We need a robotic lawn mower for homes that won't have a boundary wire dug in. The buyer is a large garden-equipment company that sells it under its own badge. They'll take 20,000 a year and reopen the price every year, so aim for a factory cost of about €350 and leave us somewhere to save later. We're a plastics moulder with a hand assembly line. We have one milling machine for finishing mouldings and no welding, and metal parts come from outside.

It should keep 1,500 m² cut in a day and climb a 40% slope. It should run 3.5 hours on a charge at an average draw of 60 W, from a 21.6 V battery. Cutting height has to be set from the phone, at least 25 to 70 mm. It has to pass a 500 mm garden gate and park under a dock roof with 350 mm of headroom and 700 mm of depth. Keep it under 12.5 kg, because people will carry it up steps in one hand. They'll also lean on it, so allow 200 N on top.

It lives outdoors from spring to autumn and gets hosed down: IP56. It must satisfy IEC 60335-2-107, and I want the blades still within 2 s of someone pressing stop or lifting it. It will bump into trees and chairs at full speed every day and mustn't break itself or them. The dock already exists. It charges at 25.2 V and 3 A through two contacts 32 mm apart, 153 mm above the ground, and the mower drives in nose first. Blades and battery should be changeable with ordinary hand tools.

# The design

**What the lawn asks for**

I start with area. A 200 mm cut at 0.49 m/s covers 0.2 × 0.49 × 3,600 = 353 m² an hour, or about 300 after overlap. So 1,500 m² takes five hours of mowing with one recharge between. At 3 A an 11.6 Ah pack needs at least 3.9 hours, and the job fits in a long day. Twelve 21700 cells of 5.8 Ah, six in series and two in parallel, hold 21.6 × 11.6 = 251 Wh. At 60 W that is 4.2 hours. Cells of 5 Ah would hold 216 Wh, only 6 Wh more than 3.5 hours take, and ageing, the charging diodes and the wheel brakes would eat that.

I budget 11.2 kg, or 110 N. On a 40% slope the weight pulls back with 110 × 0.37 = 41 N, and I allow 10 N for rolling in grass. On wheels of 105 mm radius that is 51 × 0.105 / 2 = 2.7 N m each. A bought 42 mm planetary gearmotor rated at 3.5 N m, with 8 N m peak, covers it at 45 rpm.

Driving all four wheels would grip better, but two more gearmotors, at 0.79 kg even without brakes, bring the mower to 12.8 kg, over the limit, and add cost to every unit. So I drive two rear wheels, steer by their speed difference and carry the nose on two casters. The battery and both gearmotors lie at or just behind the axle, which should put about two thirds of the weight on the driven wheels. Even so the tyres need a friction of about 0.6 or more, hence deep staggered lugs.

For navigation I weigh a LiDAR turret against a stereo camera with satellite positioning. The roof stands at 309 mm, so a 60 mm turret would hit the dock roof, and it costs more. The camera looks out under the brow and the antenna lies under the rear roof.

**One dry box inside a wet skin**

IP56 decides the structure. If the outer shell were the seal, every key, the stop button, the window and the charging port would have to be watertight. Instead one PC-ABS V0 tub with a lid holds the battery, motors and main electronics, and the skin over it may get wet. The lid closes on an endless 3 mm silicone cord in a 2.3 mm groove, a squeeze of 23%, under fourteen screws. A membrane vent lets the box breathe. The skin is ASA, which stands sunlight; only the shell and fenders are painted.

The lower body stands on the tub at four posts, so a 200 N lean above them goes straight into it. Each post bears on about 43 mm², so even if one takes it all it sees 4.7 MPa, about a tenth of what ASA bears.

The wheel shafts leave the tub through moulded mounts. Die-cast aluminium would be stiffer, but we would have to buy it in. Glass-filled nylon comes off our own presses, and the milling machine finishes both bearing seats in one set-up. The price aim settles that. If the whole weight lands on one wheel with a factor of two, 220 N acts 25 mm outboard of the outer 6001 bearing. With bearings 15 mm apart, that one carries 220 × 40 / 15 = 587 N, well below its static rating of over 2 kN.

**Moving the cutter through a sealed floor**

The height must change from the phone. Raising the whole chassis would move every wheel, so I move only the cutter. The blade motor stands in a nylon cup that passes through the tub's floor, and an EPDM bellows closes the gap. A stepper with a Tr8 × 2 screw drives the cup along two 8 mm rods. The thread's lead angle is about 5°, below its friction angle, so it holds height without current.

The rods stand in line with the screw, 80 mm behind the disc's axis. Roughly 12 N of moving weight on that arm makes 0.96 N m, and bushes 28 mm apart take it with 34 N at the upper pair and 34 N at the lower. That adds some 10 N of friction to an 80 N drive.

The hard case is a stone. Both wheels at peak torque push 2 × 8 / 0.105 = 152 N. At the lowest cut the guard's edge is 15 mm above the ground and the rods leave their seats at 154 mm, so 150 N makes 21 N m, or 10.4 N m per rod. An 8 mm rod then sees 207 MPa, which hardened shaft steel takes, as even its soft core yields only above 300 MPa. But that is a steady push. A stone hit at full speed adds the mower's 1.3 J, and what rods and nylon see then has to be worked out before release. The nylon needs depth, so the base has a 15 mm rib through each rod socket, and deep webs join the cup to its sleeves.

A fixed bar blade would need a stronger motor and hit harder. Three small pivoting blades of hardened stainless steel are held out by about 18 N each at 2,800 rpm and fold back on a stone. The 60 W motor drives the disc directly, with no belt to tension. The guard's rim ends 5 mm below the blades. In front it becomes a comb of 2.6 mm fins with gaps of about 10 to 12.5 mm, to let grass in and keep fingers out.

**Bumps, stops and charging**

At full speed the mower carries 0.5 × 11.2 × 0.49² = 1.3 J, and 0.5 × 12.5 × 0.49² = 1.5 J at the weight limit. The bumper slides 12 mm. Two light springs let it trip at about 20 N, and after 3 mm two polyurethane buffers meet the tub. The springs absorb 0.3 J. Buffers that reach 100 N each would bring that to only 1.2 J and leave the rest to the end stop, so I take firmer ones of 150 N. Over their 9 mm they absorb 2 × 0.5 × 150 × 0.009 = 1.35 J, about 1.7 J in all.

The stop button carries two magnets, each holding its own Hall switch on. Either channel cuts the motor supply without the computer, and a 2.2 ohm resistor brakes the disc. Magnets on the caster stems report a lifted nose, and a tilt sensor on the main board a lifted tail. But that sensor must let the 22° of a 40% slope pass, which is too late for a hand under the tail, so the rear needs a lift sensor of its own; its place has to be worked out.

With the supply cut, shorted windings alone would only slow the mower to a creep on a slope. So each gearmotor has a spring-applied brake that closes when the supply goes. With the mower at its 12.5 kg limit it must hold 41 × 12.5 / 11.2 × 0.105 / 2 = 2.4 N m at the wheel, and 0.1 N m on the motor gives 0.1 × 71 = 7.1 N m behind the gears. The brakes are 30 mm across and 22 mm long, and leave 14 mm between them for the battery's leads. Together they add 0.2 kg and draw about 4 W while the mower drives. Switched off, it can't be rolled, only carried.

The charging port is one smooth taper from about 90 × 33 mm at the sloping nose to 68 × 15 mm, with no ledge to catch the dock's tongue, and its contacts sit 16 mm each side of centre.

**Making, wiring and opening it**

At 20,000 a year moulds pay for themselves, so nearly every housing is injection moulded with drafted walls around 3 mm. Blades are stamped, and the stems, axles and contacts are headed. Motors, battery, camera and computer are bought.

Looms run in combs along the tub's walls, and the blade motor's lead has a loop that follows the lift. Leads from the skin enter through three sealed M12 sockets, with enough slack to lift the body and unplug it. The antenna stands on the lid and has an SMA socket beside it.

Casters, bellows, lift and drives go into the tub first, then the main board and the computer. The lid is closed and leak-tested before any skin hides it; for the test the vent and the battery opening are plugged and a ring clamps the bellows' lower lip, since the blade guard comes later. Bumper, body and rear panel follow, then disc, wheels and battery. The battery slides out behind four M4 screws; each blade has one.

**Against the brief**

- Area: met by calculation, 1,500 m² in about nine hours with one recharge.
- Run time: to be tested. With 4 W for the brakes it is 251 / 64 = 3.9 hours, if a new pack gives its whole 251 Wh. The 3.5 hours take 210 Wh and the brakes 14 Wh, which leaves 27 Wh for ageing and the charging diodes. How many seasons that lasts is to be tested, and so is the 60 W average.
- Battery voltage: met, 21.6 V.
- Slope: torque met, 2.7 of 3.5 N m, or 2.7 × 12.5 / 11.2 = 3.0 N m at the weight limit. Grip on wet grass is to be tested; if the tyres slip, they need deeper lugs or more of the weight.
- Cutting height: met, 20 to 80 mm.
- Gate: met, 430 mm over the tyres and 439 mm over the wheel caps.
- Dock room: met, 309 mm high and about 610 mm long.
- Mass: to be weighed. The budget is 11.2 kg with the brakes, 1.3 kg under the limit.
- One-hand carrying: there is a grip in the rear panel, but the load hangs on its two lower tabs. To be tested.
- 200 N on top: the posts hold. The roof's sag is to be tested, and so is a lean behind the posts, which loads the rear panel.
- IP56 and IEC 60335-2-107: to be tested, including the comb against the finger probe.
- Blades still in 2 s: missed when the tail is lifted. From the stop button I estimate 1.2 s; that and a lifted nose are to be tested.
- Bumps: to be tested. By calculation springs and buffers take 1.7 J against 1.5 J at the weight limit. That leaves out the motors, which at peak torque would add up to 152 × 0.012 = 1.8 J over the stroke, so how fast the controller must cut them has to be worked out. A chair rail higher than 122 mm meets the body instead of the bumper. So the camera slows the mower for anything above the bumper, which costs some mowing time. It can miss a thin rail, so a full-speed knock on the body is to be tested too.
- Dock: met on contact spacing and height. The diodes in the charging path take a few tenths of a volt from the 25.2 V, so how full the pack gets is to be tested.
- Blade and battery change: met, with 3 mm and 2.5 mm hex keys.
- €350: not costed. Making housings in-house, driving two wheels and driving the disc directly all serve it. The brakes and the 5.8 Ah cells work against it, and their price has to be worked out. A later saving is the paint on shell and fenders, since bare ASA stands sunlight; its worth isn't costed either.

There are two weak spots, and both stay open. A lifted tail doesn't stop the blades in time. And the blade motor sits in a plastic cup that gets no outside air, so the controller eases it off in long, heavy grass when its thermistor runs hot. At rated load it sheds about 21.6 × 3.4 − 60 = 13 W. How warm it then runs must be calculated, and if that is too hot the cup needs a metal floor to lead the heat out.

The model that follows has no rear lift sensor yet. It must have one before its release.

design.py (build123d, millimetres) builds the pieces and their assembly, and ends with product, the parts list, where each made piece names the folder of its shop programs. Its other words: bodies: what moves as one, the first standing still; joins: how the copies of a body hold; joints: a tree, each at 0 in the pose drawn; stops: copies that meet at the end of a range; couples: gears, screws, belts and cables; rolls: how it runs on the floor; springs: their two ends; cables: drawn only; order: each copy with the way it comes from, and how far; show: about six seconds of the product at work; along: threaded on before the wire is fixed; bends: pressed aside as the other moves; yearly: how many are made in a year; spec: the ratings, loads, sizes and flows of such a product; drives: what moves each axis; tools: tool points with their payload; unit: two parts of one bought reducer or screw. Part 1 of 4:

FILE: design.py
"""Wire-free robotic lawn mower. The drive axle lies at x = 0, the nose points to -x, the left side is -y."""
import functools
import math

from build123d import *


# Mouldings and their screws
WALL = 3
DRAFT, FINE_DRAFT = 1, 0.6  # degrees on walls; on bosses, ribs and bores
BOSS, PILOT, CLEAR = 8, 3.1, 4.4  # 3.9 thread-forming screw
SMALL_BOSS, SMALL_PILOT, SMALL_CLEAR = 6, 2.3, 3.2  # 2.9 thread-forming screw
INSERT_D, INSERT_L = 5, 8  # M4 heat-set insert
MAGNET_D, MAGNET_H, MAGNET_SEAT = 6, 3, 6.15  # glued in
BUSH_SEAT, BONDED_SEAT = 11.91, 12.2  # for a 12 mm bush that is pressed in, and one that is bonded on a two-pin jig
PCB, BOARD_R = 1.6, 2
MOTOR_SHAFT_D = 8
KEY_W, KEY_TOP, KEY_Z, KEYWAY = 3, 5.2, (5.5, 16.5), (5.4, 17)  # the gearbox's 3 x 3 key; the keyway's depth from the axis, and its end
SIDES = (-1, 1)

# Skin. Each row is a line round the body; a corner is (x, half width, z, blend before it, blend after it)
SEAM = [(-421, 184.5), (58, 222), (147, 264)]  # (x, z) of the joint under the silver shell
SEAM_GAP = 0.3
ROOF = [(-407, 268), (-170, 299), (22, 309)]  # (x, z) along the roof
SEAM_ROW = [(-421, 174, 184.5, 62, 62), (-180, 181, 203.5, 130, 130), (58, 186, 222, 3, 3), (147, 82, 264, 3, 3)]
SHOULDER_ROW = [(-400.5, 157, 221, 76, 76), (-180, 165, 246, 130, 130), (30, 170, 258, 3, 3), (140, 69, 273, 3, 3)]
CHEEK_ROW = [(-400, 97, 240, 45, 70), (-175, 130, 272, 130, 130), (19, 141, 283, 4, 4), (82, 86, 291, 3, 3)]
EAVES_ROW = [(-406, 72, 268, 22, 64), (-170, 95, 299, 130, 130), (9, 112, 308, 5, 5), (23, 103, 309, 5, 5)]
ROOF_ROW = [(-396, 63, 269, 18, 58), (-170, 85, 299, 130, 130), (-6, 101, 307.5, 3, 3), (1, 96, 308, 3, 3)]
SHELL_ROWS = [SEAM_ROW, SHOULDER_ROW, CHEEK_ROW, EAVES_ROW, ROOF_ROW]
SHELL_BLENDS = [(3, 3), (13, 13), (3, 5)]
HEM_ROW = [(-444, 180, 30, 60, 60), (-180, 185, 30, 130, 130), (58, 190, 30, 3, 3), (151, 86, 30, 3, 3)]
KNUCKLE_ROW = [(-439, 177, 140, 60, 60), (-180, 182.5, 140, 130, 130), (58, 187.5, 140, 3, 3), (149, 84, 140, 3, 3)]
BODY_ROWS = [HEM_ROW, KNUCKLE_ROW, SEAM_ROW]
SKIRT_EDGE = [(-470, 123), (-363, 123), (-361, 48), (-116, 45), (-114, 136), (-70, 207), (-53, 208.5), (-52.5, 230)]  # (x, z)
LEDGE_HALF, LEDGE_NOSE = 155, -401  # inner edge of the lower body's top flange
LEDGE_SCREWS = [(-405.5, 76), (-320, 161), (-215, 164), (-85, 167)]  # lower body to shell

# Nose
WINDOW_W, WINDOW_Z = 97, (230.5, 264)
PANE_X = (-400, -404)  # face of the pane at its lower and upper edge
STRIP_HALF, STRIP_Z, STRIP_H = 155, 209.5, 6
LIGHT_BOARD = (-392.5, 207.3)  # x and z
LIGHT_BOARD_SIZE, LIGHT_SCREW_Y = (12, 240), 90
FUNNEL_X, FUNNEL_Z = (-440, -417), 153
FUNNEL_MOUTH, PORT = (98, 40, 15), (68, 15, 6)  # width, height, corner
BLOCK_SCREW_Y, BLOCK_FLOOR_X, CONTACT_Y = 46, -408, 16
CAMERA_X, CAMERA_Z, CAMERA_SIZE = -392, 246, (24, 86, 24)  # front face, lens height
CAMERA_EAR = (-361, 30, 258)
HOOD_T, HOOD_IN, HOOD_OUT = 5, (86.6, 23.1, 2), (95.6, 32.1, 2)  # foam between camera and window, squeezed by 30%

# Roof fittings
RECESS = [(-224, -31), (-118, -41), (-118, 41), (-224, 31)]
RECESS_FLOOR = [(-224, 289.5), (-118, 299.5)]  # (x, z)
KEY, KEY_RISE, KEYS_X, KEYS_Y = 17, 3, (-204.5, -181.5), 15.5
MAT_SIZE, MAT_T = (50, 58), 2
MAT_SQUEEZE, DRAIN, DRAIN_D = 0.4, (sum(KEYS_X) / 2, 0), 8  # the rain that passes the keys leaves by a spout of the mat
STOP_X, STOP_SIZE, STOP_RISE, STOP_TRAVEL = -139.5, (31, 62), 5.5, 4
STOP_FLANGE_Z, STOP_FOOT_Z, STOP_SPRING_Y, STOP_SPRING_Z, STOP_MAGNET_Y = 291, 288.5, 22, 297, 12
LEG_D, LEG_Z, LEG_GUIDE, LEG_TUBE, STOP_SENSOR_X = 8.4, 276.2, (8.9, 11.3), 1.3, STOP_X - 8.3  # the button's legs, and the bore and wall of their tubes
TRAY_FLOOR, TRAY_RIM, TRAY_WALL, TRAY_EAR = STOP_FOOT_Z - STOP_TRAVEL, 292.6, 1.8, (STOP_X, 41.5, 289)
SPOUT_D, SPOUT_Z, SPOUTS = 6, 273, [(STOP_X + s * 10, 0) for s in SIDES]
RAIN_X, RAIN_Z, RAIN_SIZE, RAIN_PIN_Y, RAIN_HOLE = -96, 306, (13, 27), 5, 6
KEY_BOARD_Z, KEY_BOARD_X, KEY_BOARD_HALF = 279, (-232, -102), 40
KEY_SCREWS = [(-227, 14), (DRAIN[0], 34.5), (-164, 14), (-114, 30)]  # six of them hold the board against the four sides of the mat's rim

# Fenders, rear panel, bumper
FENDER_X, FENDER_Y, FENDER_T = (-52, 57.5), (161, 207, 210), 3.5  # y: inner edge, front and rear of the outer edge
FENDER_BEVEL = (5, 2.3)
FENDER_SCREWS = [(-43, 168), (47, 170)]
PANEL_FOOT = (142, 170, 77)  # lower outer corner of the rear panel
FIELD_FOOT, FIELD_TOP = [(140, 79), (67, 246)], [(132, 81), (60, 235)]  # (half width, z) of the raised field
FIELD_RISE = 10
ARCH = [(117, 77), (73, 164)]
PANEL_TABS = [(130, 55, 251), (113, 126, 157)]  # screwed to the shell and to the tub
SHELF_X, SHELF_HALF, SHELF_Z, DRIVER_HOLE = 112, 120, 188, 10  # stiffens the arch, by which the mower is carried
BUMPER_Z, BUMPER_NOSE, BUMPER_HALF, BUMPER_R, BUMPER_END = (69, 122), -450, 180, 54, -377
BUMPER_DRAFT, BUMPER_TRAVEL, BUMPER_DECK_X, TAIL, TAIL_STEP = 4, 12, -397.5, 20, 6.5
BUMPER_POST, SPIGOT = (-410, 80), (14, 8)
BUMPER_SPRING_Y, BUMPER_SPRING_X = 20, (-419, -385)
BUFFER_X, BUFFER_Y, BUFFER_W, BUFFER_L = -408, 46, 16, 22  # they meet the tub after 3 mm, and brake the mower over the other 9
BUMPER_MAGNET, BUMPER_MAGNET_SIZE, BUMPER_OFFSET = (-382, 58), (10, 5), 10  # at rest it lies so far ahead of its sensor
ARM_Y, ARM_END, ARM_TOP = 65.5, -342, 111.7  # two arms slide under the tub's floor, so that a low hit can't cock the bumper

# Chassis
TUB_X, TUB_HALF, TUB_R, RIM_Z, RIM_W, RIM_T = (-384, 100), 147, 32, 170, 6, 5
FLOOR_Z, SUMP_Z, BAY_FLOOR_Z, STEP_X = 112, 57, 85, (-64, -58)
LOBE_X, LOBE_Y, LOBE_R = (12, 27), 97, 20  # the sump runs on as a lobe on each side of the battery
CORD, GROOVE_W, GROOVE_DEEP, GROOVE_OUT = 3, 3.8, 2.3, 1.7
LID_SCREWS, LID_EAR = [(-393, 58), *((x, TUB_HALF + 7.5) for x in (-335, -250, -156, -62, 62)), (109, 104)], 4.5
LID_BOSS_Z, LID_TOP, DOME_X, DOME_HALF, DOME_TOP = 157, 203, (-240, -62), 74, 266
BODY_SCREWS, BODY_EAR, GUSSET_Z = [(-290, 164), (-125, 166)], 8, 138
CARRYING_WEB = 2.6  # ties each boss of the rear panel to the wall, since the carried mower hangs by them
LID_SOCKETS = {"camera": (-325, 60), "charge": (-325, -60), "keys": (-30, 92)}  # sealed M12 sockets, for the leads from the body
COAX, VENT = (-40, -94), (-325, 0)  # the antenna's SMA socket
M12_HOLE, COAX_HOLE, VENT_HOLE = 16.2, 6.5, 12
FLOOR_RIBS, LID_RIBS, COMBS = (-250, -69), (-300, -160, 0), [(-270, 128), (-200, 128), (-120, 128)]
ANTENNA_X, ANTENNA_Z, ANTENNA_PCD, PLANE_D, PLANE_T = 40, 214, 62, 96, 0.8
MAIN_BOARD_X, MAIN_BOARD_HALF, MAIN_BOARD_Z = (-46, 88), 80, 151
MAIN_SCREWS = [(-38, 72), (36, 58), (80, 58)]
COMPUTER_X, COMPUTER_Z, COMPUTER_SIZE, COMPUTER_HOLES = -295, 125, (72, 100), (62, 90)
SINK_SIZE, SINK_BASE, SINK_FINS, SINK_Z, SINK_SCREW_Y, SINK_HOLE = (70, 60, 45), 3, 7, 6, 26, 3.4
HALL_SIZE, HALL_SENSOR_X, HALL_PEG_X = (40, 14), -17, 6.5  # the screw is at x = 0

# Plugs on the main board: upright ones at (x, y), and those of the Hall boards along its sides at x
PLUGS = {"battery": (-28, 0), "left wheel": (-28, -44), "right wheel": (-28, 44), "blade": (6, 44), "lift": (-28, -21), "keys": (-28, 21), "computer": (56, 68), "charge": (56, -68)}
EDGE_PLUGS = {"home": -22, "bumper": -6, "caster": 10}
KEY_PLUGS, RAIN_PAD_X = {"main": (KEY_BOARD_X[1], PLUGS["keys"][1]), "light": (KEY_BOARD_X[0], 0)}, -106
KEYS_LEAD = ["+5V", "GND", "+3V3", "POWER", "KEY1", "KEY2", "KEY3", "STOP_A", "STOP_B", "RAIN", "LIGHT", "BEEP"]

# Battery and hatch
BAY_X, BAY_Z, BAY_SIZE = (28, 114.9), 112.3, (133.4, 49.4)
PACK_X = (29, 113.5)  # twelve 21700 cells, six by two, behind their protection board
BAY_KEY = (21.2, 3, 2.5)  # y, width and height of a rib under the tunnel's roof: the pack goes in one way up only
SOCKET_SIZE = (24, 10)
HATCH_X, HATCH_SIZE, HATCH_SCREWS, HATCH_SEAT = 117, (168, 59), (148, 42), (11.4, WALL - 0.8)
FRAME_X, FRAME_SIZE, FRAME_Z = 124, (186, 72), 110
FRAME_RIBS, TAB_Y, TAB_W = (0, 29, 51, 74), 40, 12

# Drive wheels. Lengths along the axle are counted outward from the gearbox's face
AXLE_Z, WHEEL_Y, WHEEL_W = 105, 189, 52
TREAD_R, RIM_R, FACE_R, LUGS, LUG_BASE, LUG_TIP = 96, 92, 87, 18, 10, 4.5
SPOKE_ENDS, SPOKE_ANGLE, CAP_D, WELL_R, WELL_Z, HOOKS, HOOK_W = (76, 58, 76, 58), 30, 50, 21, 12, 4, 8
WHEEL_HUB_Z, WHEEL_HUB_D, HEX_Z, HEX_FLATS, WHEEL_BOSS = (-9, 12.5), 15, (-6, 9), 19, 27  # a steel hub takes the nut's force
GEARBOX_Y, GEARBOX_D, GEARBOX_L, DRIVE_MOTOR_L, GEARBOX_PCD = 122, 42, 45, 48, 35
BRAKE_D, BRAKE_L = 30, 22  # on the motor's inner end; it passes ahead of the battery's socket, and leaves room for the battery's leads
PLATE_D, PLATE_T, PLATE_PCD, PLATE_BORE, PLATE_HOLE = 61, 2.5, 52, 25.1, 4.3
PAD_Y, PAD_BORE, MOUNT_SCREWS = 158, 64, (78, 42)
BEARINGS_AT, SEAL_AT, SEAL_D, MOUNT_END = (23, 38), 48.5, 30, 56  # two 6001 bearings
SHAFT_D, COLLAR_D, SHAFT_START, SET_SCREW_AT, SHAFT_END = 12, 16, 5, 13, 92
TRACK_D, STUB_D, FLATS, FLATS_AT = 11.9, 9.9, 8.2, (58, 78)  # the seal's track, and the stub for the wheel's hub

# Casters
CASTER, TRAIL, CASTER_R, CASTER_W, CASTER_DROP = (-345, 100), 22, 40, 24, 8
CASTER_TUBE_D, CASTER_CAP = 18.6, (18, 20, 1.2)  # the cap: bore, depth, wall
CASTER_TUBE_Z, CROWN_Z, FORK_HALF, STEM_D, STEM_TOP, AXLE_D = (100, 126), 86, 15, 10, 139, 5.9
STEM_PLAY, ROLLER_SEAT = 0.3, 7.91  # the stem drops freely in its pressed bushes; the seat of the wheel's two 8 mm bushes

# Cutter, drawn at a cut of 50
CUTTER_X, CUT_Z, LIFT = -175, 50, 30
BLADE_SIZE, BLADE_TIP_R, BLADE_PIVOT_R, BLADE_HOLE, BLADES, BLADE_BEVEL = (35, 18, 0.6), 100, 76, 6.3, 3, 20
DISC_R, DISC_Z, DISC_TOP, HUB_PCD, HUB_TOP = 88, 51.2, 61, 32, 77
SHIELD_R, SHIELD_Z, SHIELD_PCD, SHIELD_RIM = 108, 76, 60, CUT_Z - 5
COMB_SLOTS, COMB_PITCH, COMB_T, COMB_TOP, COMB_R = 17, 7, 2.6, 67, 124  # in front the rim is a comb: it passes grass, but no finger, and its fins ride up on a stone
CUP_D, CUP_Z, MOTOR_Z, MOTOR_PCD, MOTOR_SIZE, MOTOR_SHAFT = 72, (80, 200), 93, 40, (57, 52), 28
COLLAR_R, COLLAR_TOP, BASE_Z = 54, 147.5, 150
BASE_SCREWS = [(-61, 30), (-5, 68), (58, 60), (61, 30)]  # they hold the base down all round the bellows' flange
BELLOWS_R, BELLOWS_FOLDS, BELLOWS_SQUEEZE, FLANGE_SQUEEZE, LAND_H = (41, 51), 5, 0.35, 0.8, 1
SCREW_X, STEPPER_HOLES, NUT_PCD = 80, 31, 16
RODS, ROD_D, ROD_Z, ROD_FLOOR, SLEEVE_Z = (SCREW_X, 38), 8, (136, 256), 2.5, (184, 220)  # in line with the screw, so that it can't cock the slide
RIB_T, ROOT_R = 2.8, 1.5  # at the foot of the cup's webs and the base's ribs; the comb's fins have the same radius
WEB_Y, WEB_END, WEB_GAP = 36.5, -28, 0.5  # the cup's webs; at the lowest cut they stand so far over the base
BASE_RIB_ANGLE, BASE_RIB_X, BASE_RIB_DEEP = 22, (-84, 21), (-30, 8)  # a rib under the base through each rod's socket: its ends, and its deepest stretch, from the rod
HOME_MAGNET = (0, -50)

# Where the five Hall boards are screwed down: (x, y, z, turn)
HALL_SEATS = [(CASTER[0] - HALL_SENSOR_X, s * CASTER[1], STEM_TOP + 4, 0) for s in SIDES] + [(BUMPER_MAGNET[0] + BUMPER_OFFSET - HALL_SENSOR_X, s * BUMPER_MAGNET[1], FLOOR_Z + 5, 0) for s in SIDES]
HOME_SEAT = (HOME_MAGNET[0] + HALL_SENSOR_X, HOME_MAGNET[1], BASE_Z + 10.5, 180)


# ---------------------------------------------------------------- shapes that many pieces use

def slope(degrees):
    return math.tan(math.radians(degrees))


def along(line, x):
    """Height of a line of (x, z) points at x."""
    (x0, z0), (x1, z1) = line[:2] if x < line[1][0] else line[-2:]
    return z0 + (z1 - z0) * (x - x0) / (x1 - x0)


def both(points):
    """Each point on the left and on the right."""
    return [(p[0], s * p[1], *p[2:]) for p in points for s in SIDES]


def ring(diameter, count, start=0):
    return [(diameter / 2 * math.cos(a), diameter / 2 * math.sin(a)) for a in (math.radians(start + 360 * k / count) for k in range(count))]


def grid(size, centre=(0, 0)):
    return [(centre[0] + i * size[0] / 2, centre[1] + j * size[1] / 2) for i in SIDES for j in SIDES]


def peg(d, z0, z1, at=(0, 0), draft=FINE_DRAFT):
    """A round boss or core pin, d across at z0, that narrows toward z1 (and widens, with a negative draft)."""
    plane, high = Plane((*at[:2], z0), x_dir=(1, 0, 0), z_dir=(0, 0, z1 - z0)), abs(z1 - z0)
    return Solid.make_cone(d / 2, d / 2 - high * slope(draft), high, plane) if draft else Solid.make_cylinder(d / 2, high, plane)


def seat(d, z0, z1, at=(0, 0), lead=0.4, grip=None):
    """A hole from its mouth at z0 to z1, with a lead-in. It is d across and parallel over its last grip, or all through; the rest has draft."""
    way, free = math.copysign(1, z1 - z0), 0 if grip is None else abs(z1 - z0) - lead - grip
    mouth = d / 2 + free * slope(FINE_DRAFT)
    waist = [(d / 2, z1 - way * grip)] if grip else []
    return Pos(*at[:2], 0) * spun([(0, z0), (mouth + lead, z0), (mouth, z0 + way * lead), *waist, (d / 2, z1), (0, z1)])


def pilot(d, z0, z1, at=(0, 0)):
    """The cored hole for a thread-forming screw, d across at its mouth."""
    return seat(d - 2 * abs(z1 - z0) * slope(FINE_DRAFT), z0, z1, at, grip=0)


def spun(profile):
    """A profile of (r, z) points turned about z."""
    return Solid.revolve(Face(Wire.make_polygon([(r, 0, z) for r, z in profile])), 360, Axis.Z)


def outline(points, z, r=0, inset=0.0):
    """A closed outline at height z, counter-clockwise, with corners of radius r (one, or one for each), moved in by inset."""
    corners, edges = [Vector(x, y, z) for x, y in points], []
    for k, radius in enumerate(r if isinstance(r, (list, tuple)) else [r] * len(points)):
        a, b = (corners[k] - corners[k - 1]).normalized(), (corners[(k + 1) % len(corners)] - corners[k]).normalized()
        turn, left = math.atan2(a.cross(b).Z, a.dot(b)), Vector(-a.Y - b.Y, a.X + b.X).normalized()
        p, radius = corners[k] + left * (inset / math.cos(turn / 2)), radius and radius - math.copysign(1, turn) * inset
        reach, bulge = radius * abs(math.tan(turn / 2)), math.copysign(radius, turn) * (1 / math.cos(turn / 2) - 1)
        edges.append((p - a * reach, p + left * bulge, p + b * reach))
    wire = []
    for (start, middle, end), following in zip(edges, edges[1:] + edges[:1]):
        wire += [Edge.make_three_point_arc(start, middle, end)] if (start - end).length > 1e-6 else []
        wire.append(Edge.make_line(end, following[0]))
    return Wire(wire)


def prism(points, z0, z1, r=0, draft=DRAFT):
    """An outline at z0 that is drawn in toward z1."""
    if not draft:
        return Solid.extrude(Face(outline(points, z0, r)), (0, 0, z1 - z0))
    return Solid.make_loft([outline(points, z0, r), outline(points, z1, r, abs(z1 - z0) * slope(draft))], ruled=True)


def slab(xs, ys, z0, z1, r=0, draft=DRAFT):
    return prism([(xs[0], ys[0]), (xs[1], ys[0]), (xs[1], ys[1]), (xs[0], ys[1])], z0, z1, r, draft)


def pad(size, z0, z1, at=(0, 0), r=0, draft=DRAFT, grow=0):
    """A rounded rectangle about a centre, larger by grow all round."""
    w, h = size[0] / 2 + grow, size[1] / 2 + grow
    return slab((at[0] - w, at[0] + w), (at[1] - h, at[1] + h), z0, z1, r and r + grow, draft)


def oval(size, z0, z1, at=(0, 0), draft=DRAFT, grow=0):
    return pad(size, z0, z1, at, min(size) / 2 - 0.3, draft, grow)


def across(points, y0=-300, y1=300):
    """A side view of (x, z) points, drawn across the mower."""
    return Solid.extrude(Face(Wire.make_polygon([(x, y0, z) for x, z in points])), (0, y1 - y0, 0))


def below(line, drop=0.0, xs=(-520, 220)):
    """All that lies under a line of (x, z) points."""
    knees = [xs[0], *(x for x, _ in line[1:-1]), xs[1]]
    return across([*((x, along(line, x) - drop) for x in knees), (xs[1], 0), (xs[0], 0)])


def lengthwise(shape):
    """Lays a shape so that its x, y, z become the mower's y, z, x."""
    return Plane.YZ.location * shape


def axle(side, out=0):
    """Frame on the drive axle: z points outward, and starts at the gearbox's face."""
    return Plane((0, side * (GEARBOX_Y + out), AXLE_Z), x_dir=(-side, 0, 0), z_dir=(0, side, 0)).location


def tower(at, z0, z1, small=False):
    """A hollow post on a floor whose underside is at z0, with a screw boss that ends at z1: (what is added, what is cored out)."""
    boss, hole, grip = (SMALL_BOSS, SMALL_PILOT, 9) if small else (BOSS, PILOT, 11)
    deck = z1 - grip
    if deck < z0:  # the boss goes on under the floor
        return [peg(boss, z, z0 + 1, at, -FINE_DRAFT) for z in (z1, deck - 1.8)], [pilot(hole, z1, deck, at)]
    if deck < z0 + 2 * WALL + 1:
        return [peg(boss, z1, z0 + 1, at, -FINE_DRAFT)], [pilot(hole, z1, max(deck, z0 + 2), at)]
    flare = -3 if deck - z0 > 50 else -DRAFT
    return [peg(boss + 5, deck, z0 + 1, at, flare), peg(boss, z1, deck, at, -FINE_DRAFT)], [pilot(hole, z1, deck, at), peg(boss, deck - 2.5, z0 - 1, at, flare)]


def hall_post(where, z0):
    """Post, fin and clocking peg for a Hall board."""
    x, y, z, turn = where
    place = Location((x, y, 0), (0, 0, turn))
    solid, hollow = tower((0, 0), z0, z, small=True)
    solid += [pad((8, 2.6), z0 + 1, z, (HALL_PEG_X - 2, 0), draft=FINE_DRAFT), peg(1.8, z, z + 2, (HALL_PEG_X, 0), 3)]
    return [place * s for s in solid], [place * s for s in hollow]


# ---------------------------------------------------------------- the skin

def skin_corners(rows, wall):
    """The corners of the rows, moved in by the wall."""
    lines = [[Vector(r[0][0], 0, r[0][2]), *(Vector(*c[:3]) for c in r), Vector(r[-1][0], 0, r[-1][2])] for r in rows]

    def moved(i, j):
        p = lines[i][j]
        onward = [(lines[i][k] - p) * (k - j) for k in (j - 1, j + 1)]
        upward = [(lines[k][j] - p) * (k - i) for k in (i - 1, i + 1) if 0 <= k < len(lines)]
        normals = [a.cross(b).normalized() for a in onward for b in upward]
        mean = sum(normals, Vector()).normalized()
        return p + mean * (wall * len(normals) / sum(mean.dot(n) for n in normals))

    return [[moved(i, j) for j in range(1, len(line) - 1)] for i, line in enumerate(lines)]


def skin_loops(rows, corners):
    """Each row as a closed loop of control points, three to a corner."""
    flip, loops = lambda p: Vector(p.X, -p.Y, p.Z), []
    for row, points in zip(rows, corners):
        line, half = [flip(points[0]), *points, flip(points[-1])], []
        for (*_, before, after), a, p, b in zip(row, line, line[1:], line[2:]):
            half += [p + (a - p).normalized() * before, p, p + (b - p).normalized() * after]
        loops.append(half + [flip(p) for p in reversed(half)])
    return loops


def skin_bands(loops, blends):
    """Straight bands between the loops, and a round blend over each inner loop; and the loop at which they end."""
    toward = lambda p, q, far: p + (q - p) * min(far / (q - p).length, 0.47)
    bands, last = [], loops[0]
    for k, (before, after) in enumerate(blends, 1):
        start = [toward(p, q, before) for p, q in zip(loops[k], loops[k - 1])]
        end = [toward(p, q, after) for p, q in zip(loops[k], loops[k + 1])]
        bands, last = bands + [[last, start], [start, loops[k], end]], end
    return bands, last


def spans(loop):
    return [span for k in range(0, len(loop), 3) for span in ([k, k + 1, k + 2], [k + 2, (k + 3) % len(loop)])]


def patches(bands):
    return [Face.make_bezier_surface([[loop[k] for k in span] for loop in band]) for band in bands for span in spans(band[0])]


def curve(loop, span):
    return (Edge.make_bezier if len(span) > 2 else Edge.make_line)(*(loop[k] for k in span))


def flat_end(loop):
    return Face(Wire([curve(loop, span) for span in spans(loop)]))


@functools.cache
def shell_skin(wall=0.0):
    """The silver shell as one solid, less a wall all round; it runs on below the seam."""
    corners = skin_corners(SHELL_ROWS, wall)
    rows = [list(row) for row in SHELL_ROWS]
    if wall:  # the inside of the brow has no overhang, and tighter corners
        for row in corners[1:4]:
            row[0] = Vector(max(row[0].X, SHOULDER_ROW[0][0] + 0.85 * wall + (row[0].Z - SHOULDER_ROW[0][2]) * slope(FINE_DRAFT)), row[0].Y, row[0].Z)
        rows[3][0] = (*EAVES_ROW[0][:3], EAVES_ROW[0][3] - wall, EAVES_ROW[0][4] - 3 * wall)
    loops = skin_loops(rows, corners)
    loops[0] = [a + (a - b).normalized() * 5 for a, b in zip(*loops[:2])]
    bands, eaves = skin_bands(loops, SHELL_BLENDS)
    for k, p in enumerate(eaves):
        x = ROOF[1][0] if k in (4, len(eaves) - 5) else p.X
        eaves[k] = Vector(x, p.Y, along(ROOF, x) - wall)
    foot, other = [Vector(p.X, p.Y, 150 - wall) for p in loops[0]], eaves[::-1]
    flat = lambda parts: Face(Wire([curve(e, s) for s in parts for e in (eaves, other)] + [Edge.make_line(eaves[k], other[k]) for k in (parts[0][0], parts[-1][-1])]))
    roof = [flat(spans(eaves)[:2]), Face.make_bezier_surface([eaves[3:6], other[3:6]]), flat(spans(eaves)[3:7])]
    return Solid(Shell([flat_end(foot), *patches([[foot, loops[0]], *bands]), *roof]))


@functools.cache
def body_skin(wall=0.0):
    """The dark lower body as one solid, less a wall all round; it runs on past the seam and the hem."""
    loops = skin_loops(BODY_ROWS, skin_corners(BODY_ROWS, wall))
    loops[0] = [Vector(p.X, p.Y, HEM_ROW[0][2] - wall) for p in loops[0]]
    loops[-1] = [a + (a - b).normalized() * 8 for a, b in zip(loops[-1], loops[-2])]
    bands, last = skin_bands(loops, [(4, 4)])
    top = [Vector(p.X, p.Y, 290 + wall) for p in loops[-1]]
    return Solid(Shell([flat_end(loops[0]), *patches([*bands, [last, loops[-1]], [loops[-1], top]]), flat_end(top)]))


@functools.cache
def ceiling(at):
    """Height of the shell's inside over a point."""
    return max(p.Z for p, _ in shell_skin(WALL).find_intersection_points(Axis((*at[:2], 160), (0, 0, 1))))


# ---------------------------------------------------------------- shell and what it carries

def window_opening(grow=0.0):
    size = (WINDOW_W, WINDOW_Z[1] - WINDOW_Z[0])
    return lengthwise(pad(size, -412, -392, (0, sum(WINDOW_Z) / 2), 2.5, 1.5, grow + 0.2))


def strip_opening(grow=0.0):
    return lengthwise(oval((2 * STRIP_HALF, STRIP_H + 0.6), -412, -372, (0, STRIP_Z), FINE_DRAFT, grow))


def key_places():
    return both([(x, KEYS_Y) for x in KEYS_X])


def shell_screws():
    """(x, y, z of the boss's foot) of the 3.9 screws that go up into the shell."""
    return both([(x, y, along(SEAM, x) + 1) for x, y in LEDGE_SCREWS + FENDER_SCREWS] + PANEL_TABS[:1])


def shell_small_screws():
    return both([(x, y, KEY_BOARD_Z + PCB) for x, y in KEY_SCREWS] + [TRAY_EAR, CAMERA_EAR, (LIGHT_BOARD[0] + 1.5, LIGHT_SCREW_Y, LIGHT_BOARD[1] + PCB)])


def recess(grow=0.0):
    """The key panel's hollow in the roof."""
    corners = [(x + math.copysign(grow, x - ROOF[1][0]), y + math.copysign(grow, y)) for x, y in RECESS]
    return prism(corners, RAIN_Z + 2, KEY_BOARD_Z, [5 + grow, 20 + grow, 20 + grow, 5 + grow], 2) - below(RECESS_FLOOR, grow)


def rain_pocket():
    return oval(RAIN_SIZE, RAIN_Z, RAIN_Z - 3.5, (RAIN_X, 0), grow=0.1)


def roof_holes():
    """For the keys, the stop button and the rain sensor's two stems."""
    keys = [pad((KEY, KEY), KEY_BOARD_Z + 5, RAIN_Z - 8, at, 3, grow=0.6) for at in key_places()]
    stems = [peg(RAIN_HOLE, RAIN_Z - 3, RAIN_Z - 10, at, 0) for at in both([(RAIN_X, RAIN_PIN_Y)])]
    return [*keys, oval(STOP_SIZE, STOP_FLANGE_Z, RAIN_Z - 4, (STOP_X, 0), FINE_DRAFT, 0.5), *stems]


def shell_pilots():
    keys = [pilot(SMALL_PILOT, KEY_BOARD_Z + PCB, max(KEY_BOARD_Z + 10, along(RECESS_FLOOR, x) - 2.5), (x, y)) for x, y in both(KEY_SCREWS)]  # they end under the key panel
    return keys + [pilot(d, z, ceiling((x, y)), (x, y)) for d, screws in ((PILOT, shell_screws()), (SMALL_PILOT, shell_small_screws()[len(keys):])) for x, y, z in screws]


def make_top_shell():
    mat_at, mat_top = (sum(KEYS_X) / 2, 0), KEY_BOARD_Z + PCB + MAT_T - MAT_SQUEEZE
    with BuildPart() as inside:  # bosses
        add([peg(BOSS, z, ceiling((x, y)) + 12, (x, y), -FINE_DRAFT) for x, y, z in shell_screws()])
        add(strip_opening(), mode=Mode.SUBTRACT)
        add([peg(SMALL_BOSS, z, ceiling((x, y)) + 8, (x, y), -FINE_DRAFT) for x, y, z in shell_small_screws()])
        add(recess(WALL - 0.5))
        add(pad(MAT_SIZE, RAIN_Z, mat_top, mat_at, 4) - pad(MAT_SIZE, mat_top - 1, RAIN_Z + 1, mat_at, 4, grow=-2.4))  # presses the key mat's rim
        add(oval(STOP_SIZE, RAIN_Z, STOP_FLANGE_Z, (STOP_X, 0), grow=2.8))  # guides the stop button
        add(oval(RAIN_SIZE, RAIN_Z, RAIN_Z - 6.5, (RAIN_X, 0), grow=2.5))
        add(shell_skin(WALL / 2), mode=Mode.INTERSECT)
    with BuildPart() as shell:
        add(shell_skin())
        add(shell_skin(WALL), mode=Mode.SUBTRACT)
        add([below(SEAM), window_opening(), strip_opening()], mode=Mode.SUBTRACT)
        add([inside.part, oval(RAIN_SIZE, RAIN_Z - 4.5, RAIN_Z, (RAIN_X, 0), 30, 3.8)])  # and the rain sensor's mound
        add([recess(), rain_pocket(), *roof_holes(), *shell_pilots()], mode=Mode.SUBTRACT)
    return shell.part


def behind_pane(depth):
    """All that lies more than depth behind the face of the camera window."""
    lean = (PANE_X[1] - PANE_X[0]) / (WINDOW_Z[1] - WINDOW_Z[0])
    low, high = WINDOW_Z[0] - 30, WINDOW_Z[1] + 30
    return across([(PANE_X[0] + depth - 30 * lean, low), (PANE_X[1] + depth + 30 * lean, high), (-360, high), (-360, low)])


def make_camera_window():
    size, middle = (WINDOW_W, WINDOW_Z[1] - WINDOW_Z[0]), (0, sum(WINDOW_Z) / 2)
    with BuildPart() as window:
        add(window_opening(-0.1) & behind_pane(0))
        split(bisect_by=Plane.YZ.offset(CAMERA_X - 1.5), keep=Keep.BOTTOM)
        add(lengthwise(pad(size, -412, -390, middle, 4, 3, -1.6)) - behind_pane(1.8), mode=Mode.SUBTRACT)  # leaves the bezel
        add(lengthwise(pad(size, -390, -412, middle, 4, 1.5, -2.2)) & behind_pane(3.8), mode=Mode.SUBTRACT)
    return window.part


def gasket(outside, inside, thick):
    with BuildPart() as foam:
        with BuildSketch():
            RectangleRounded(*outside)
            RectangleRounded(*inside, mode=Mode.SUBTRACT)
        extrude(amount=thick)
    return foam.part


def make_camera_gasket():
    return gasket(HOOD_OUT, HOOD_IN, HOOD_T)


def make_light_strip():
    with BuildPart() as strip:
        add(strip_opening(-0.1))
        add(shell_skin(-0.3), mode=Mode.INTERSECT)
        add(shell_skin(WALL), mode=Mode.SUBTRACT)
    return strip.part


def key_hollow(at):
    return pad((KEY, KEY), KEY_BOARD_Z + PCB, RAIN_Z, at, 3, grow=-2.3) & below(RECESS_FLOOR)


def make_key_mat():
    foot = KEY_BOARD_Z + PCB
    with BuildPart() as mat:
        add([pad((KEY, KEY), foot + MAT_T, RAIN_Z, at, 3, grow=0.2) for at in key_places()])
        add(below(RECESS_FLOOR, -KEY_RISE), mode=Mode.INTERSECT)
        fillet([e for f in mat.faces() if f.normal_at().Z > 0.9 for e in f.edges()], 1)
        add(pad(MAT_SIZE, foot, foot + MAT_T, (sum(KEYS_X) / 2, 0), 4))
        add([pad((KEY, KEY), foot, foot + MAT_T - 0.6, at, 3, grow=1.8) for at in key_places()], mode=Mode.SUBTRACT)  # leaves the web that springs back
        add([key_hollow(at) - peg(4, foot + 2.9, RAIN_Z, at, -DRAFT) for at in key_places()], mode=Mode.SUBTRACT)  # leaves a plunger over the switch
        add(peg(DRAIN_D, foot, SPOUT_Z, DRAIN))
        add(peg(DRAIN_D - 2.4, foot + MAT_T, SPOUT_Z, DRAIN), mode=Mode.SUBTRACT)
    return mat.part


STOP_LEGS = both([(STOP_X, STOP_MAGNET_Y)])


def make_stop_button():
    """Two long legs keep it from rocking. Each ends in a magnet that holds one stop channel on, and leaves it after 2.2 mm."""
    at, springs, hollow = (STOP_X, 0), both([(STOP_X, STOP_SPRING_Y)]), along(RECESS_FLOOR, STOP_X) + STOP_RISE - 3
    with BuildPart() as button:
        add(oval(STOP_SIZE, STOP_FLANGE_Z, RAIN_Z + 2, at, FINE_DRAFT, 0.1))
        add(below(RECESS_FLOOR, -STOP_RISE), mode=Mode.INTERSECT)
        fillet(button.faces().sort_by(Axis.Z)[-1].edges(), 2.5)
        add(oval(STOP_SIZE, STOP_FOOT_Z, STOP_FLANGE_Z, at, grow=2.2))  # flange
        add(oval(STOP_SIZE, STOP_FOOT_Z, RAIN_Z, at, grow=-2) & below(RECESS_FLOOR, 2.5 - STOP_RISE), mode=Mode.SUBTRACT)
        with BuildPart() as posts:  # the springs' seats and pegs, and the legs
            add([pad(size, RAIN_Z, STOP_SPRING_Z, p) for p in springs for size in ((1.6, 8), (8, 1.6))])
            add([peg(3.8, STOP_FOOT_Z + 0.5, RAIN_Z, p, -FINE_DRAFT) for p in springs])
            add([peg(LEG_D, LEG_Z, RAIN_Z, p, -FINE_DRAFT) for p in STOP_LEGS])
            add(below(RECESS_FLOOR, 1.5 - STOP_RISE), mode=Mode.INTERSECT)
        add([cut for p in STOP_LEGS for cut in (seat(MAGNET_SEAT, LEG_Z, LEG_Z + MAGNET_H, p, 0.2), peg(MAGNET_D - 0.6, LEG_Z, hollow, p))], mode=Mode.SUBTRACT)
    return button.part


def make_stop_tray():
    """Screwed and sealed to the shell, it ends the button's stroke, guides its legs, and leads the rain through the key board onto the lid"""
    at, (_, ear_y, ear_z), room, under = (STOP_X, 0), TRAY_EAR, 2.75, TRAY_FLOOR - TRAY_WALL
    with BuildPart() as tray:
        add([oval(STOP_SIZE, ear_z, z, at, grow=room + TRAY_WALL) for z in (TRAY_RIM, under)])
        add(pad((14, 2 * ear_y + 9), ear_z, ear_z - WALL, at, 4))
        add([peg(SPOUT_D, under + 1, SPOUT_Z, p, FINE_DRAFT) for p in SPOUTS] + [oval(LEG_GUIDE, under + 1, SPOUT_Z, p, FINE_DRAFT, LEG_TUBE) for p in STOP_LEGS])
        add(oval(STOP_SIZE, TRAY_RIM, TRAY_FLOOR, at, grow=room), mode=Mode.SUBTRACT)
        add([peg(SPOUT_D - 2.4, TRAY_FLOOR, SPOUT_Z, p) for p in SPOUTS] + [oval(LEG_GUIDE, SPOUT_Z, TRAY_FLOOR, p, -FINE_DRAFT) for p in STOP_LEGS], mode=Mode.SUBTRACT)
        add([peg(SMALL_CLEAR, ear_z, ear_z - WALL, p, 0) for p in both([TRAY_EAR])], mode=Mode.SUBTRACT)
    return tray.part


def make_rain_sensor():
    pins = both([(0, RAIN_PIN_Y)])
    with BuildPart() as sensor:
        add(oval(RAIN_SIZE, 0, -3.5))
        add(oval(RAIN_SIZE, 0, -1, draft=30, grow=-3), mode=Mode.SUBTRACT)  # a drop stands here, between the pins
        add([peg(RAIN_HOLE - 0.2, -3.5, -7, at) for at in pins])
        add([peg(1.95, 0, -7, at, 0) for at in pins], mode=Mode.SUBTRACT)
    return sensor.part


RAIN_PIN = [(0, -10), (0.8, -10), (1.02, -9.6), (1.02, 0), (1.8, 0), (1.8, 0.6), (1.2, 1.3), (0, 1.5)]  # knurled, and 0.09 tight in the sensor


def make_rain_pin():
    with BuildPart() as pin:
        add(spun(RAIN_PIN))
    return pin.part


# ---------------------------------------------------------------- lower body, fenders, rear panel, bumper

def funnel(grow=0.0):
    """One taper from the mouth to the port, with no ledge to stop the dock's tongue."""
    sections = [Plane.YZ.offset(x) * Pos(0, FUNNEL_Z) * Face.make_rect(w + 2 * grow, h + 2 * grow) for x, (w, h, _) in zip(FUNNEL_X, (FUNNEL_MOUTH, PORT))]
    rounded = [f.fillet_2d(r + grow, f.vertices()) for f, (*_, r) in zip(sections, (FUNNEL_MOUTH, PORT))]
    return Solid.make_loft([f.outer_wire() for f in rounded], ruled=True)


def over_hem():
    return across([*SKIRT_EDGE, (SKIRT_EDGE[-1][0], 260), (SKIRT_EDGE[0][0], 260)])


def level_pad(at, drop):
    """A level seat for a screw through a flange that slopes with the seam."""
    z = along(SEAM, at[0])
    return peg(10, z - drop, z + 1, at)


def make_lower_body():
    with BuildPart() as room:
        add(body_skin(WALL) & below(SEAM, SEAM_GAP + WALL))
        add(prism([(LEDGE_NOSE, -LEDGE_HALF + 4), (0, -LEDGE_HALF - 6), (0, LEDGE_HALF + 6), (LEDGE_NOSE, LEDGE_HALF - 4)], 160, 240, [42, 0, 0, 42]))
        add(funnel(WALL + 0.2), mode=Mode.SUBTRACT)
    with BuildPart() as body:
        add(body_skin() & over_hem() & below(SEAM, SEAM_GAP))
        add(room.part, mode=Mode.SUBTRACT)
        add([level_pad(at, 4) for at in both(LEDGE_SCREWS)])
        add([peg(BOSS + 0.6, RIM_Z, along(SEAM, at[0]) - 2, at, -FINE_DRAFT) for at in both(BODY_SCREWS)])  # stand on the tub
        add([lengthwise(peg(SMALL_BOSS, BLOCK_FLOOR_X - 4, FUNNEL_X[0], (s * BLOCK_SCREW_Y, FUNNEL_Z), -FINE_DRAFT)) & body_skin(WALL / 2) for s in SIDES])
        add(funnel(), mode=Mode.SUBTRACT)
        add([lengthwise(pilot(SMALL_PILOT, BLOCK_FLOOR_X - 4, BLOCK_FLOOR_X - 14, (s * BLOCK_SCREW_Y, FUNNEL_Z))) for s in SIDES], mode=Mode.SUBTRACT)
        add([peg(CLEAR, along(SEAM, at[0]) - 6, along(SEAM, at[0]) + 2, at, 0) for at in both(LEDGE_SCREWS)], mode=Mode.SUBTRACT)
        add([pilot(PILOT, RIM_Z, RIM_Z + 12, at) for at in both(BODY_SCREWS)], mode=Mode.SUBTRACT)
        add([peg(CLEAR, RIM_Z + 12, 215, at, -FINE_DRAFT) for at in both(BODY_SCREWS)], mode=Mode.SUBTRACT)
    return body.part


def make_charge_block():
    """Its floor faces the dock at z = 0; the mouth is toward -z."""
    depth, ears = BLOCK_FLOOR_X - FUNNEL_X[1], both([(0, BLOCK_SCREW_Y)])
    with BuildPart() as block:
        add([pad(PORT[:2], -4, z, r=PORT[2], grow=2.5) for z in (-depth, 2.5)])
        add(oval((2 * BLOCK_SCREW_Y + 9, 9), -4, -1.5))
        add(pad(PORT[:2], -depth, 0, r=PORT[2], grow=0.3), mode=Mode.SUBTRACT)
        add([pad((2, PORT[1] + 1), 0, -6, (y, 0)) for y in (-CONTACT_Y - 9, -4, 4, CONTACT_Y + 9)])  # keep the dock's two blades apart
        add([peg(4.15, -1, 3, (s * CONTACT_Y, 0), 0) for s in SIDES] + [peg(SMALL_CLEAR, -5, 0, (y, x), 0) for x, y in ears], mode=Mode.SUBTRACT)
    return block.part


CONTACT_THREAD = -3.4
CONTACT = [(0, -10), (1.6, -10), (2, -9.4), (2, -2.6), (2.1, -2.4), (2.1, 0), (4.5, 0), (4.5, 1.4), (3.6, 2.2), (0, 2.6)]  # M4; the knurled neck keeps it from turning


def make_charge_contact():
    with BuildPart() as contact:
        add(spun(CONTACT))
    return contact.part


def make_right_fender():
    (x0, x1), (inner, front, rear) = FENDER_X, FENDER_Y
    with BuildPart() as fender:
        add(prism([(x0, inner), (x1, inner), (x1, rear), (x0, front)], 200, 226, [2, 2, 7, 9]))
        add(below(SEAM, SEAM_GAP), mode=Mode.INTERSECT)
        add(below(SEAM, SEAM_GAP + FENDER_T), mode=Mode.SUBTRACT)
        chamfer(max(fender.faces(), key=lambda face: face.normal_at().Z).edges(), 1)
        add(below([(x0, along(SEAM, x0) - FENDER_BEVEL[1]), (x0 + FENDER_BEVEL[0], along(SEAM, x0 + FENDER_BEVEL[0]))], SEAM_GAP, (x0 - 5, x1 + 5)), mode=Mode.INTERSECT)
        add([level_pad(at, 4.5) for at in FENDER_SCREWS])
        add([peg(CLEAR + 0.2, along(SEAM, at[0]) + 2, along(SEAM, at[0]) - 5, at) for at in FENDER_SCREWS], mode=Mode.SUBTRACT)
    return fender.part


def make_left_fender():
    with BuildPart() as fender:
        add(mirror(make_right_fender(), Plane.XZ, mode=Mode.PRIVATE))
    return fender.part


def panel_x(z):
    """The rear panel's flat face at a height."""
    return along([(PANEL_FOOT[2], PANEL_FOOT[0]), SEAM[2][::-1]], z)


def panel_skin(wall=0.0):
    """The rear face, its two corner facets and the raised field as one solid, less a wall."""
    corner, top, foot = Vector(*SEAM_ROW[2][:3]), Vector(*SEAM_ROW[3][:3]), Vector(*PANEL_FOOT)
    facet = (top - corner).cross(foot - corner).normalized()
    rise = lambda z: FIELD_RISE * (z - FIELD_TOP[0][1]) / (FIELD_TOP[1][1] - FIELD_TOP[0][1]) + 0.2
    outlines = []
    for (low, high), lifted in ((FIELD_FOOT, False), (FIELD_TOP, True)):
        points = [(low[0], low[1]), (high[0], high[1]), (-high[0], high[1]), (-low[0], low[1])]
        points = [(y - math.copysign(wall * 0.5, y), z - wall * 0.5 * (z > 200)) for y, z in points]
        face = Face(Wire.make_polygon([(panel_x(z) - wall + (rise(z) if lifted else -0.5), y, z) for y, z in points]))
        outlines.append(face.fillet_2d(5 if lifted else 8, face.vertices().sort_by(Axis.Z)[-2:]).outer_wire())
    with BuildPart() as skin:
        add(across([(40, 50), (panel_x(50) - wall, 50), (panel_x(290) - wall, 290), (40, 290)]))
        for s in SIDES:
            normal = Vector(facet.X, s * facet.Y, facet.Z)
            split(bisect_by=Plane(Vector(corner.X, s * corner.Y, corner.Z) - normal * wall, z_dir=normal), keep=Keep.BOTTOM)
        add(Solid.make_loft(outlines, ruled=True))
    return skin.part


def panel_extent():
    """The side view that the rear panel keeps to: under the seam, and clear of the wheels."""
    x, z = SEAM[1]
    return across([(x, z - SEAM_GAP), (200, along(SEAM, 200) - SEAM_GAP), (200, PANEL_FOOT[2]), (PANEL_FOOT[0] - 5, PANEL_FOOT[2]), (x + 40, 158), (x, z - 6)])


def panel_holes():
    """For the lower tabs' screws, and in the shelf for the driver of the upper ones."""
    upper, (*lower, z) = PANEL_TABS
    return [peg(CLEAR, z - 2 * WALL, z + 1, at, 0) for at in both([lower])] + [peg(DRIVER_HOLE, z - 2 * WALL, SHELF_Z + WALL, at, 0) for at in both([upper])]

def make_rear_panel():
    (y0, z0), (y1, z1) = ARCH
    foot, rib = PANEL_TABS[1][2] - WALL / 2, lambda size, x, at: lengthwise(pad(size, x, 160, at, draft=-FINE_DRAFT))
    with BuildPart() as tabs:  # for screws from below
        for x, y, z in both(PANEL_TABS):
            add([lengthwise(pad((14, WALL), x + 4, end, (y, z - WALL / 2), draft=math.copysign(FINE_DRAFT, x - end))) for end in (x - 7, 160)])
        for x, y, z in both(PANEL_TABS[:1]):
            add(prism([(x - 8, y - CLEAR / 2 - 0.2), (x + 2.2, y - CLEAR / 2), (x + 2.2, y + CLEAR / 2), (x - 8, y + CLEAR / 2 + 0.2)], z - 5, z + 1, [0, 2, 2, 0], 0), mode=Mode.SUBTRACT)
        add(rib((2 * SHELF_HALF + 3, 2), SHELF_X, (0, SHELF_Z)))
        for s in SIDES:  # a web ties each end of the shelf to a lower tab, and a rib stands on each side of the hand
            add([rib((2, SHELF_Z - foot), SHELF_X + 9, (s * (SHELF_HALF + 0.4), (SHELF_Z + foot) / 2)), rib((2, SHELF_Z - z1 - 3), SHELF_X + 26, (s * 44, (SHELF_Z + z1 + 3) / 2))])
        add(panel_holes(), mode=Mode.SUBTRACT)
        add(panel_skin(WALL / 2), mode=Mode.INTERSECT)
    with BuildPart() as panel:
        add(panel_skin())
        add(panel_skin(WALL), mode=Mode.SUBTRACT)
        add(panel_extent(), mode=Mode.INTERSECT)
        arch = [(-y0 - 30, z0 - 5), (y0 + 30, z0 - 5), (y0 + 30, z0), (y0, z0), (y1, z1), (-y1, z1), (-y0, z0), (-y0 - 30, z0)]
        add(lengthwise(prism(arch, 120, 170, [0, 0, 0, 12, 26, 26, 12, 0], 0)), mode=Mode.SUBTRACT)
        add(tabs.part)
    return panel.part


def bumper_skin(wall=0.0, top=0.0):
    """Leans out toward its lower edge, more at the nose than at the sides."""
    faces = []
    for z in (BUMPER_Z[0] - 2 * bool(wall), BUMPER_Z[1] - top):
        down = BUMPER_Z[1] - z
        nose, half = BUMPER_NOSE + wall - down * slope(BUMPER_DRAFT), BUMPER_HALF - wall + down * slope(1.5)
        face = Face(Wire.make_polygon([(nose, -half, z), (-300 + wall, -half, z), (-300 + wall, half, z), (nose, half, z)]))
        faces.append(face.fillet_2d(BUMPER_R - wall, face.vertices().sort_by(Axis.X)[:2]).outer_wire())
    return Solid.make_loft(faces, ruled=True)


def before(x):
    """All that lies ahead of an end face of the bumper, which has its upper edge at x."""
    low, top = BUMPER_Z
    return across([(-500, top + 3), (-500, low - 3), (x + 2, low - 3), (x, top + 3)])


def bumper_form(wall=0.0):
    """The bumper as one solid, less a wall; at each end it steps in and runs on behind the skirt."""
    return (bumper_skin(wall, wall) & before(BUMPER_END - wall)) + (bumper_skin(wall + TAIL_STEP, wall) & before(BUMPER_END + TAIL))


def make_bumper():
    top, deck, spring_x = BUMPER_Z[1], BUMPER_POST[1] + 18, BUMPER_SPRING_X[0]
    inner = [(BUMPER_DECK_X, -deck), (BUMPER_DECK_X, deck), (-430, deck + 20), (-395, BUMPER_HALF - 16), (-290, BUMPER_HALF - 13)]
    inner = inner + [(x, -y) for x, y in inner[:1:-1]]
    (d, high), edge, middle = BUMPER_MAGNET_SIZE, BUMPER_DECK_X, top - WALL / 2
    arm = [(-460, top - 1), (-460, 104), (edge, 90), (ARM_END - 0.3, 104), (ARM_END, ARM_TOP), (edge + 0.4, ARM_TOP), (edge, top - WALL), (edge - 2, top - 1)]
    with BuildPart() as bumper:
        add(bumper_skin())
        fillet(bumper.faces().sort_by(Axis.Z)[-1].edges().sort_by(Axis.X)[:-1], 1.5)
        add(before(BUMPER_END), mode=Mode.INTERSECT)
        add(bumper_skin(TAIL_STEP) & before(BUMPER_END + TAIL) & slab((-400, 0), (-200, 200), BUMPER_Z[0], top, draft=0))
        add([bumper_form(WALL), prism(inner, top - 4, top + 1, [6, 6, 14, 30, 0, 0, 30, 14], 0)], mode=Mode.SUBTRACT)
        # slots with room for one corner to give alone, seats for springs and buffers, and the arms with their magnets' cups
        add([oval((SPIGOT[0] + BUMPER_TRAVEL, SPIGOT[1] + 0.8), top - 4, top + 1, (x - BUMPER_TRAVEL / 2, y), 0) for x, y in both([BUMPER_POST])], mode=Mode.SUBTRACT)
        add([pad((40, 11), top - 4, top + 1, (spring_x + 20, s * BUMPER_SPRING_Y), draft=0) for s in SIDES], mode=Mode.SUBTRACT)
        add([pad((14, 5.6), top - WALL, top, (spring_x, s * BUMPER_SPRING_Y), 1.5, 0) for s in SIDES])
        add([pad((30, BUFFER_W + 4), top - 4, top + 1, (BUFFER_X + 14, s * BUFFER_Y), draft=0) for s in SIDES], mode=Mode.SUBTRACT)
        add([pad((WALL, BUFFER_W + 2), middle, middle + way * (BUFFER_W / 2 + 1), at, draft=FINE_DRAFT) for at in both([(BUFFER_X - WALL / 2, BUFFER_Y)]) for way in SIDES])
        add([across(arm) & pad((200, 2.8), top - 1, 85, (-400, s * ARM_Y), draft=FINE_DRAFT) & bumper_skin(WALL / 2) for s in SIDES])
        add([peg(d + 4.8, ARM_TOP, ARM_TOP - high - 2.2, at) for at in both([BUMPER_MAGNET])])
        add([seat(d + 0.15, ARM_TOP, ARM_TOP - high - 0.2, at, 0.3) for at in both([BUMPER_MAGNET])], mode=Mode.SUBTRACT)
    return bumper.part


# ---------------------------------------------------------------- chassis but for the battery's frame and hatch

def tub_plan(grow, z0, z1, draft=DRAFT):
    return slab((TUB_X[0] - grow, TUB_X[1] + grow), (-TUB_HALF - grow, TUB_HALF + grow), z0, z1, TUB_R + grow, draft)


def bay_key(grow=0.0):
    """Along z, about the tunnel's middle."""
    y, wide, high = BAY_KEY
    return pad((wide, 2 * high), BAY_X[1], BAY_X[0], (y, BAY_SIZE[1] / 2), draft=-FINE_DRAFT, grow=grow)


def bay():
    """The battery's tunnel, from its mouth forward."""
    return lengthwise(Pos(0, BAY_Z, 0) * (pad(BAY_SIZE, BAY_X[1], BAY_X[0], r=5, draft=FINE_DRAFT) - bay_key()))


def between_lobes(wall):
    """The room under the battery, larger by a wall."""
    y, low, top, r = LOBE_Y + wall, SUMP_Z + wall - 0.3, BAY_FLOOR_Z + wall, LOBE_R - wall
    half = [(y + 40, 40), (y + 40, low), (y + 1, low), (y, top)]
    section = prism(half + [(-a, z) for a, z in reversed(half)], 0, 160, [0, 0, r, 0, 0, r, 0, 0], 0)
    foot, head = (x - 1.1 * wall for x in LOBE_X)
    return lengthwise(section) & across([(foot, 40), (170, 40), (170, top + 1), (head, top + 1), (foot, SUMP_Z - 1)])


@functools.cache
def tub_skin(wall=0.0):
    """The tub's outside as one solid, less a wall: a high floor over the cutter, a sump for the motors, and a step under the battery."""
    with BuildPart() as skin:
        add(tub_plan(-wall, RIM_Z, SUMP_Z + wall))
        add(across([(-400, FLOOR_Z + wall), (STEP_X[0] + wall, FLOOR_Z + wall), (STEP_X[1] + wall, SUMP_Z + wall), (STEP_X[1] + wall, 40), (-400, 40)]), mode=Mode.SUBTRACT)
        add(between_lobes(wall), mode=Mode.SUBTRACT)
    return skin.part


def ear(at, radius, z0, z1):
    """A lug from the tub's wall out to a screw."""
    x, y = at[:2]
    if abs(y) > TUB_HALF:
        return oval((2 * radius, abs(y) + radius - TUB_HALF + 2 * radius), z0, z1, (x, math.copysign(abs(y) + TUB_HALF - radius, y) / 2))
    edge = TUB_X[x > 0] - math.copysign(radius, x)
    return oval((abs(x - edge) + 2 * radius, 2 * radius), z0, z1, ((x + edge) / 2, y))


def ear_gussets(at):
    """Two ribs under an ear that the body stands on."""
    x, y = at
    root, tip = math.copysign(TUB_HALF - WALL / 2, y), y + math.copysign(1, y)
    web = lengthwise(Solid.extrude(Face(Wire.make_polygon([(root, GUSSET_Z, x - 10), (tip, RIM_Z - 4, x - 10), (tip, RIM_Z - 1, x - 10), (root, RIM_Z - 1, x - 10)])), (0, 0, 20)))
    return [web & pad((2.6, 400), RIM_Z, GUSSET_Z, (x + s * (BODY_EAR - 1.7), 0), draft=FINE_DRAFT) for s in SIDES]


def tub_towers():
    """What stands on the tub's floor: (added, cored out)."""
    posts = [tower((CUTTER_X + x, y), FLOOR_Z, BASE_Z) for x, y in both(BASE_SCREWS)]
    posts += [tower(at, SUMP_Z, MAIN_BOARD_Z, small=True) for at in both(MAIN_SCREWS[:1])]
    posts += [tower(at, BAY_Z + BAY_SIZE[1] / 2, MAIN_BOARD_Z, small=True) for at in both(MAIN_SCREWS[1:])]
    posts += [tower(at, FLOOR_Z, COMPUTER_Z, small=True) for at in grid(COMPUTER_HOLES, (COMPUTER_X, 0))]
    posts += [hall_post(where, FLOOR_Z) for where in HALL_SEATS]
    return [s for solid, _ in posts for s in solid], [s for _, hollow in posts for s in hollow]


def bumper_post(at, grow=0.0):
    return pad((24, 20), RIM_Z, BUMPER_Z[1] + 0.3 - grow, at, 8, grow=grow)


def battery_frame():
    """What stands out of the tub's rear wall round the hatch."""
    wall, middle, top = TUB_X[1] - 2.5, (0, FRAME_Z), FRAME_Z + FRAME_SIZE[1] / 2
    with BuildPart() as frame:
        add(pad(FRAME_SIZE, wall, FRAME_X, middle, 18, FINE_DRAFT, 0.3))
        add(pad(FRAME_SIZE, FRAME_X, wall, middle, 18, FINE_DRAFT, -2), mode=Mode.SUBTRACT)
        add([pad((TAB_W + 8, 8), FRAME_X, HATCH_X - 5, (s * TAB_Y, top)) for s in SIDES], mode=Mode.SUBTRACT)
        add([pad((2.2, RIM_Z - top), wall, FRAME_X - 2, (y, (RIM_Z + top) / 2 - 1.5), draft=FINE_DRAFT) for y in {s * y for y in FRAME_RIBS for s in SIDES}])
        add([pad((3, 26), wall, FRAME_X - 3, (s * (FRAME_SIZE[0] / 2 - 2.6), BAY_Z), draft=FINE_DRAFT) for s in SIDES])  # lands beside the hatch
        add([pad((2, 4), wall, FRAME_X - 3, (s * 47, top - FRAME_SIZE[1] + 2.8), draft=FINE_DRAFT) for s in SIDES])
        add(pad(BAY_SIZE, wall, BAY_X[1], (0, BAY_Z), 5, FINE_DRAFT, 3))
        add([peg(INSERT_D + 4, HATCH_X, wall, at, -FINE_DRAFT) for at in grid(HATCH_SCREWS, (0, BAY_Z))])
    return lengthwise(frame.part)


def motor_pad():
    """Round an opening in the tub's side: the ring and four bosses that a motor mount is screwed to."""
    with BuildPart() as collar:
        add(peg(PAD_BORE + 9, 0, -13.5, draft=-FINE_DRAFT))
        add([peg(BOSS, 0, -13.5, at, -FINE_DRAFT) for at in grid(MOUNT_SCREWS)])
    return collar.part


def motor_holes():
    """The motor's opening, the O-ring's rebate and the screw holes."""
    return [peg(PAD_BORE + 0.2, 0, -18), peg(PAD_BORE + 5, 0, -1.55), *(pilot(PILOT, 0, -11, at) for at in grid(MOUNT_SCREWS))]


def bay_holes():
    """The tunnel, the socket's window and the seats of the hatch's inserts."""
    return [bay(), lengthwise(pad(SOCKET_SIZE, BAY_X[0] + 1, BAY_X[0] - 6, (0, BAY_Z), 2, 0, 0.15)), *(lengthwise(seat(INSERT_D, HATCH_X, TUB_X[1] + 1, at, 0.2)) for at in grid(HATCH_SCREWS, (0, BAY_Z)))]


def tub_holes():
    """The upright holes: for screws, and a seat for a bush at each end of the casters' tubes."""
    (low, high), spigot = CASTER_TUBE_Z, BUMPER_Z[1] - WALL - 0.3
    holes = [pilot(PILOT, RIM_Z, LID_BOSS_Z - 1, at) for at in both(LID_SCREWS)] + [pilot(PILOT, LID_BOSS_Z, RIM_Z + 1, at) for at in both(PANEL_TABS[1:])]
    holes += [peg(CLEAR, RIM_Z - 5, RIM_Z + 1, at, 0) for at in both(BODY_SCREWS)] + [pilot(PILOT, spigot, spigot + 13, at) for at in both([BUMPER_POST])]
    return holes + [cut for at in both([CASTER]) for cut in (seat(BUSH_SEAT, low, low + 10, at), seat(BUSH_SEAT, high, high - 10, at), peg(11.4, low, high, at))]
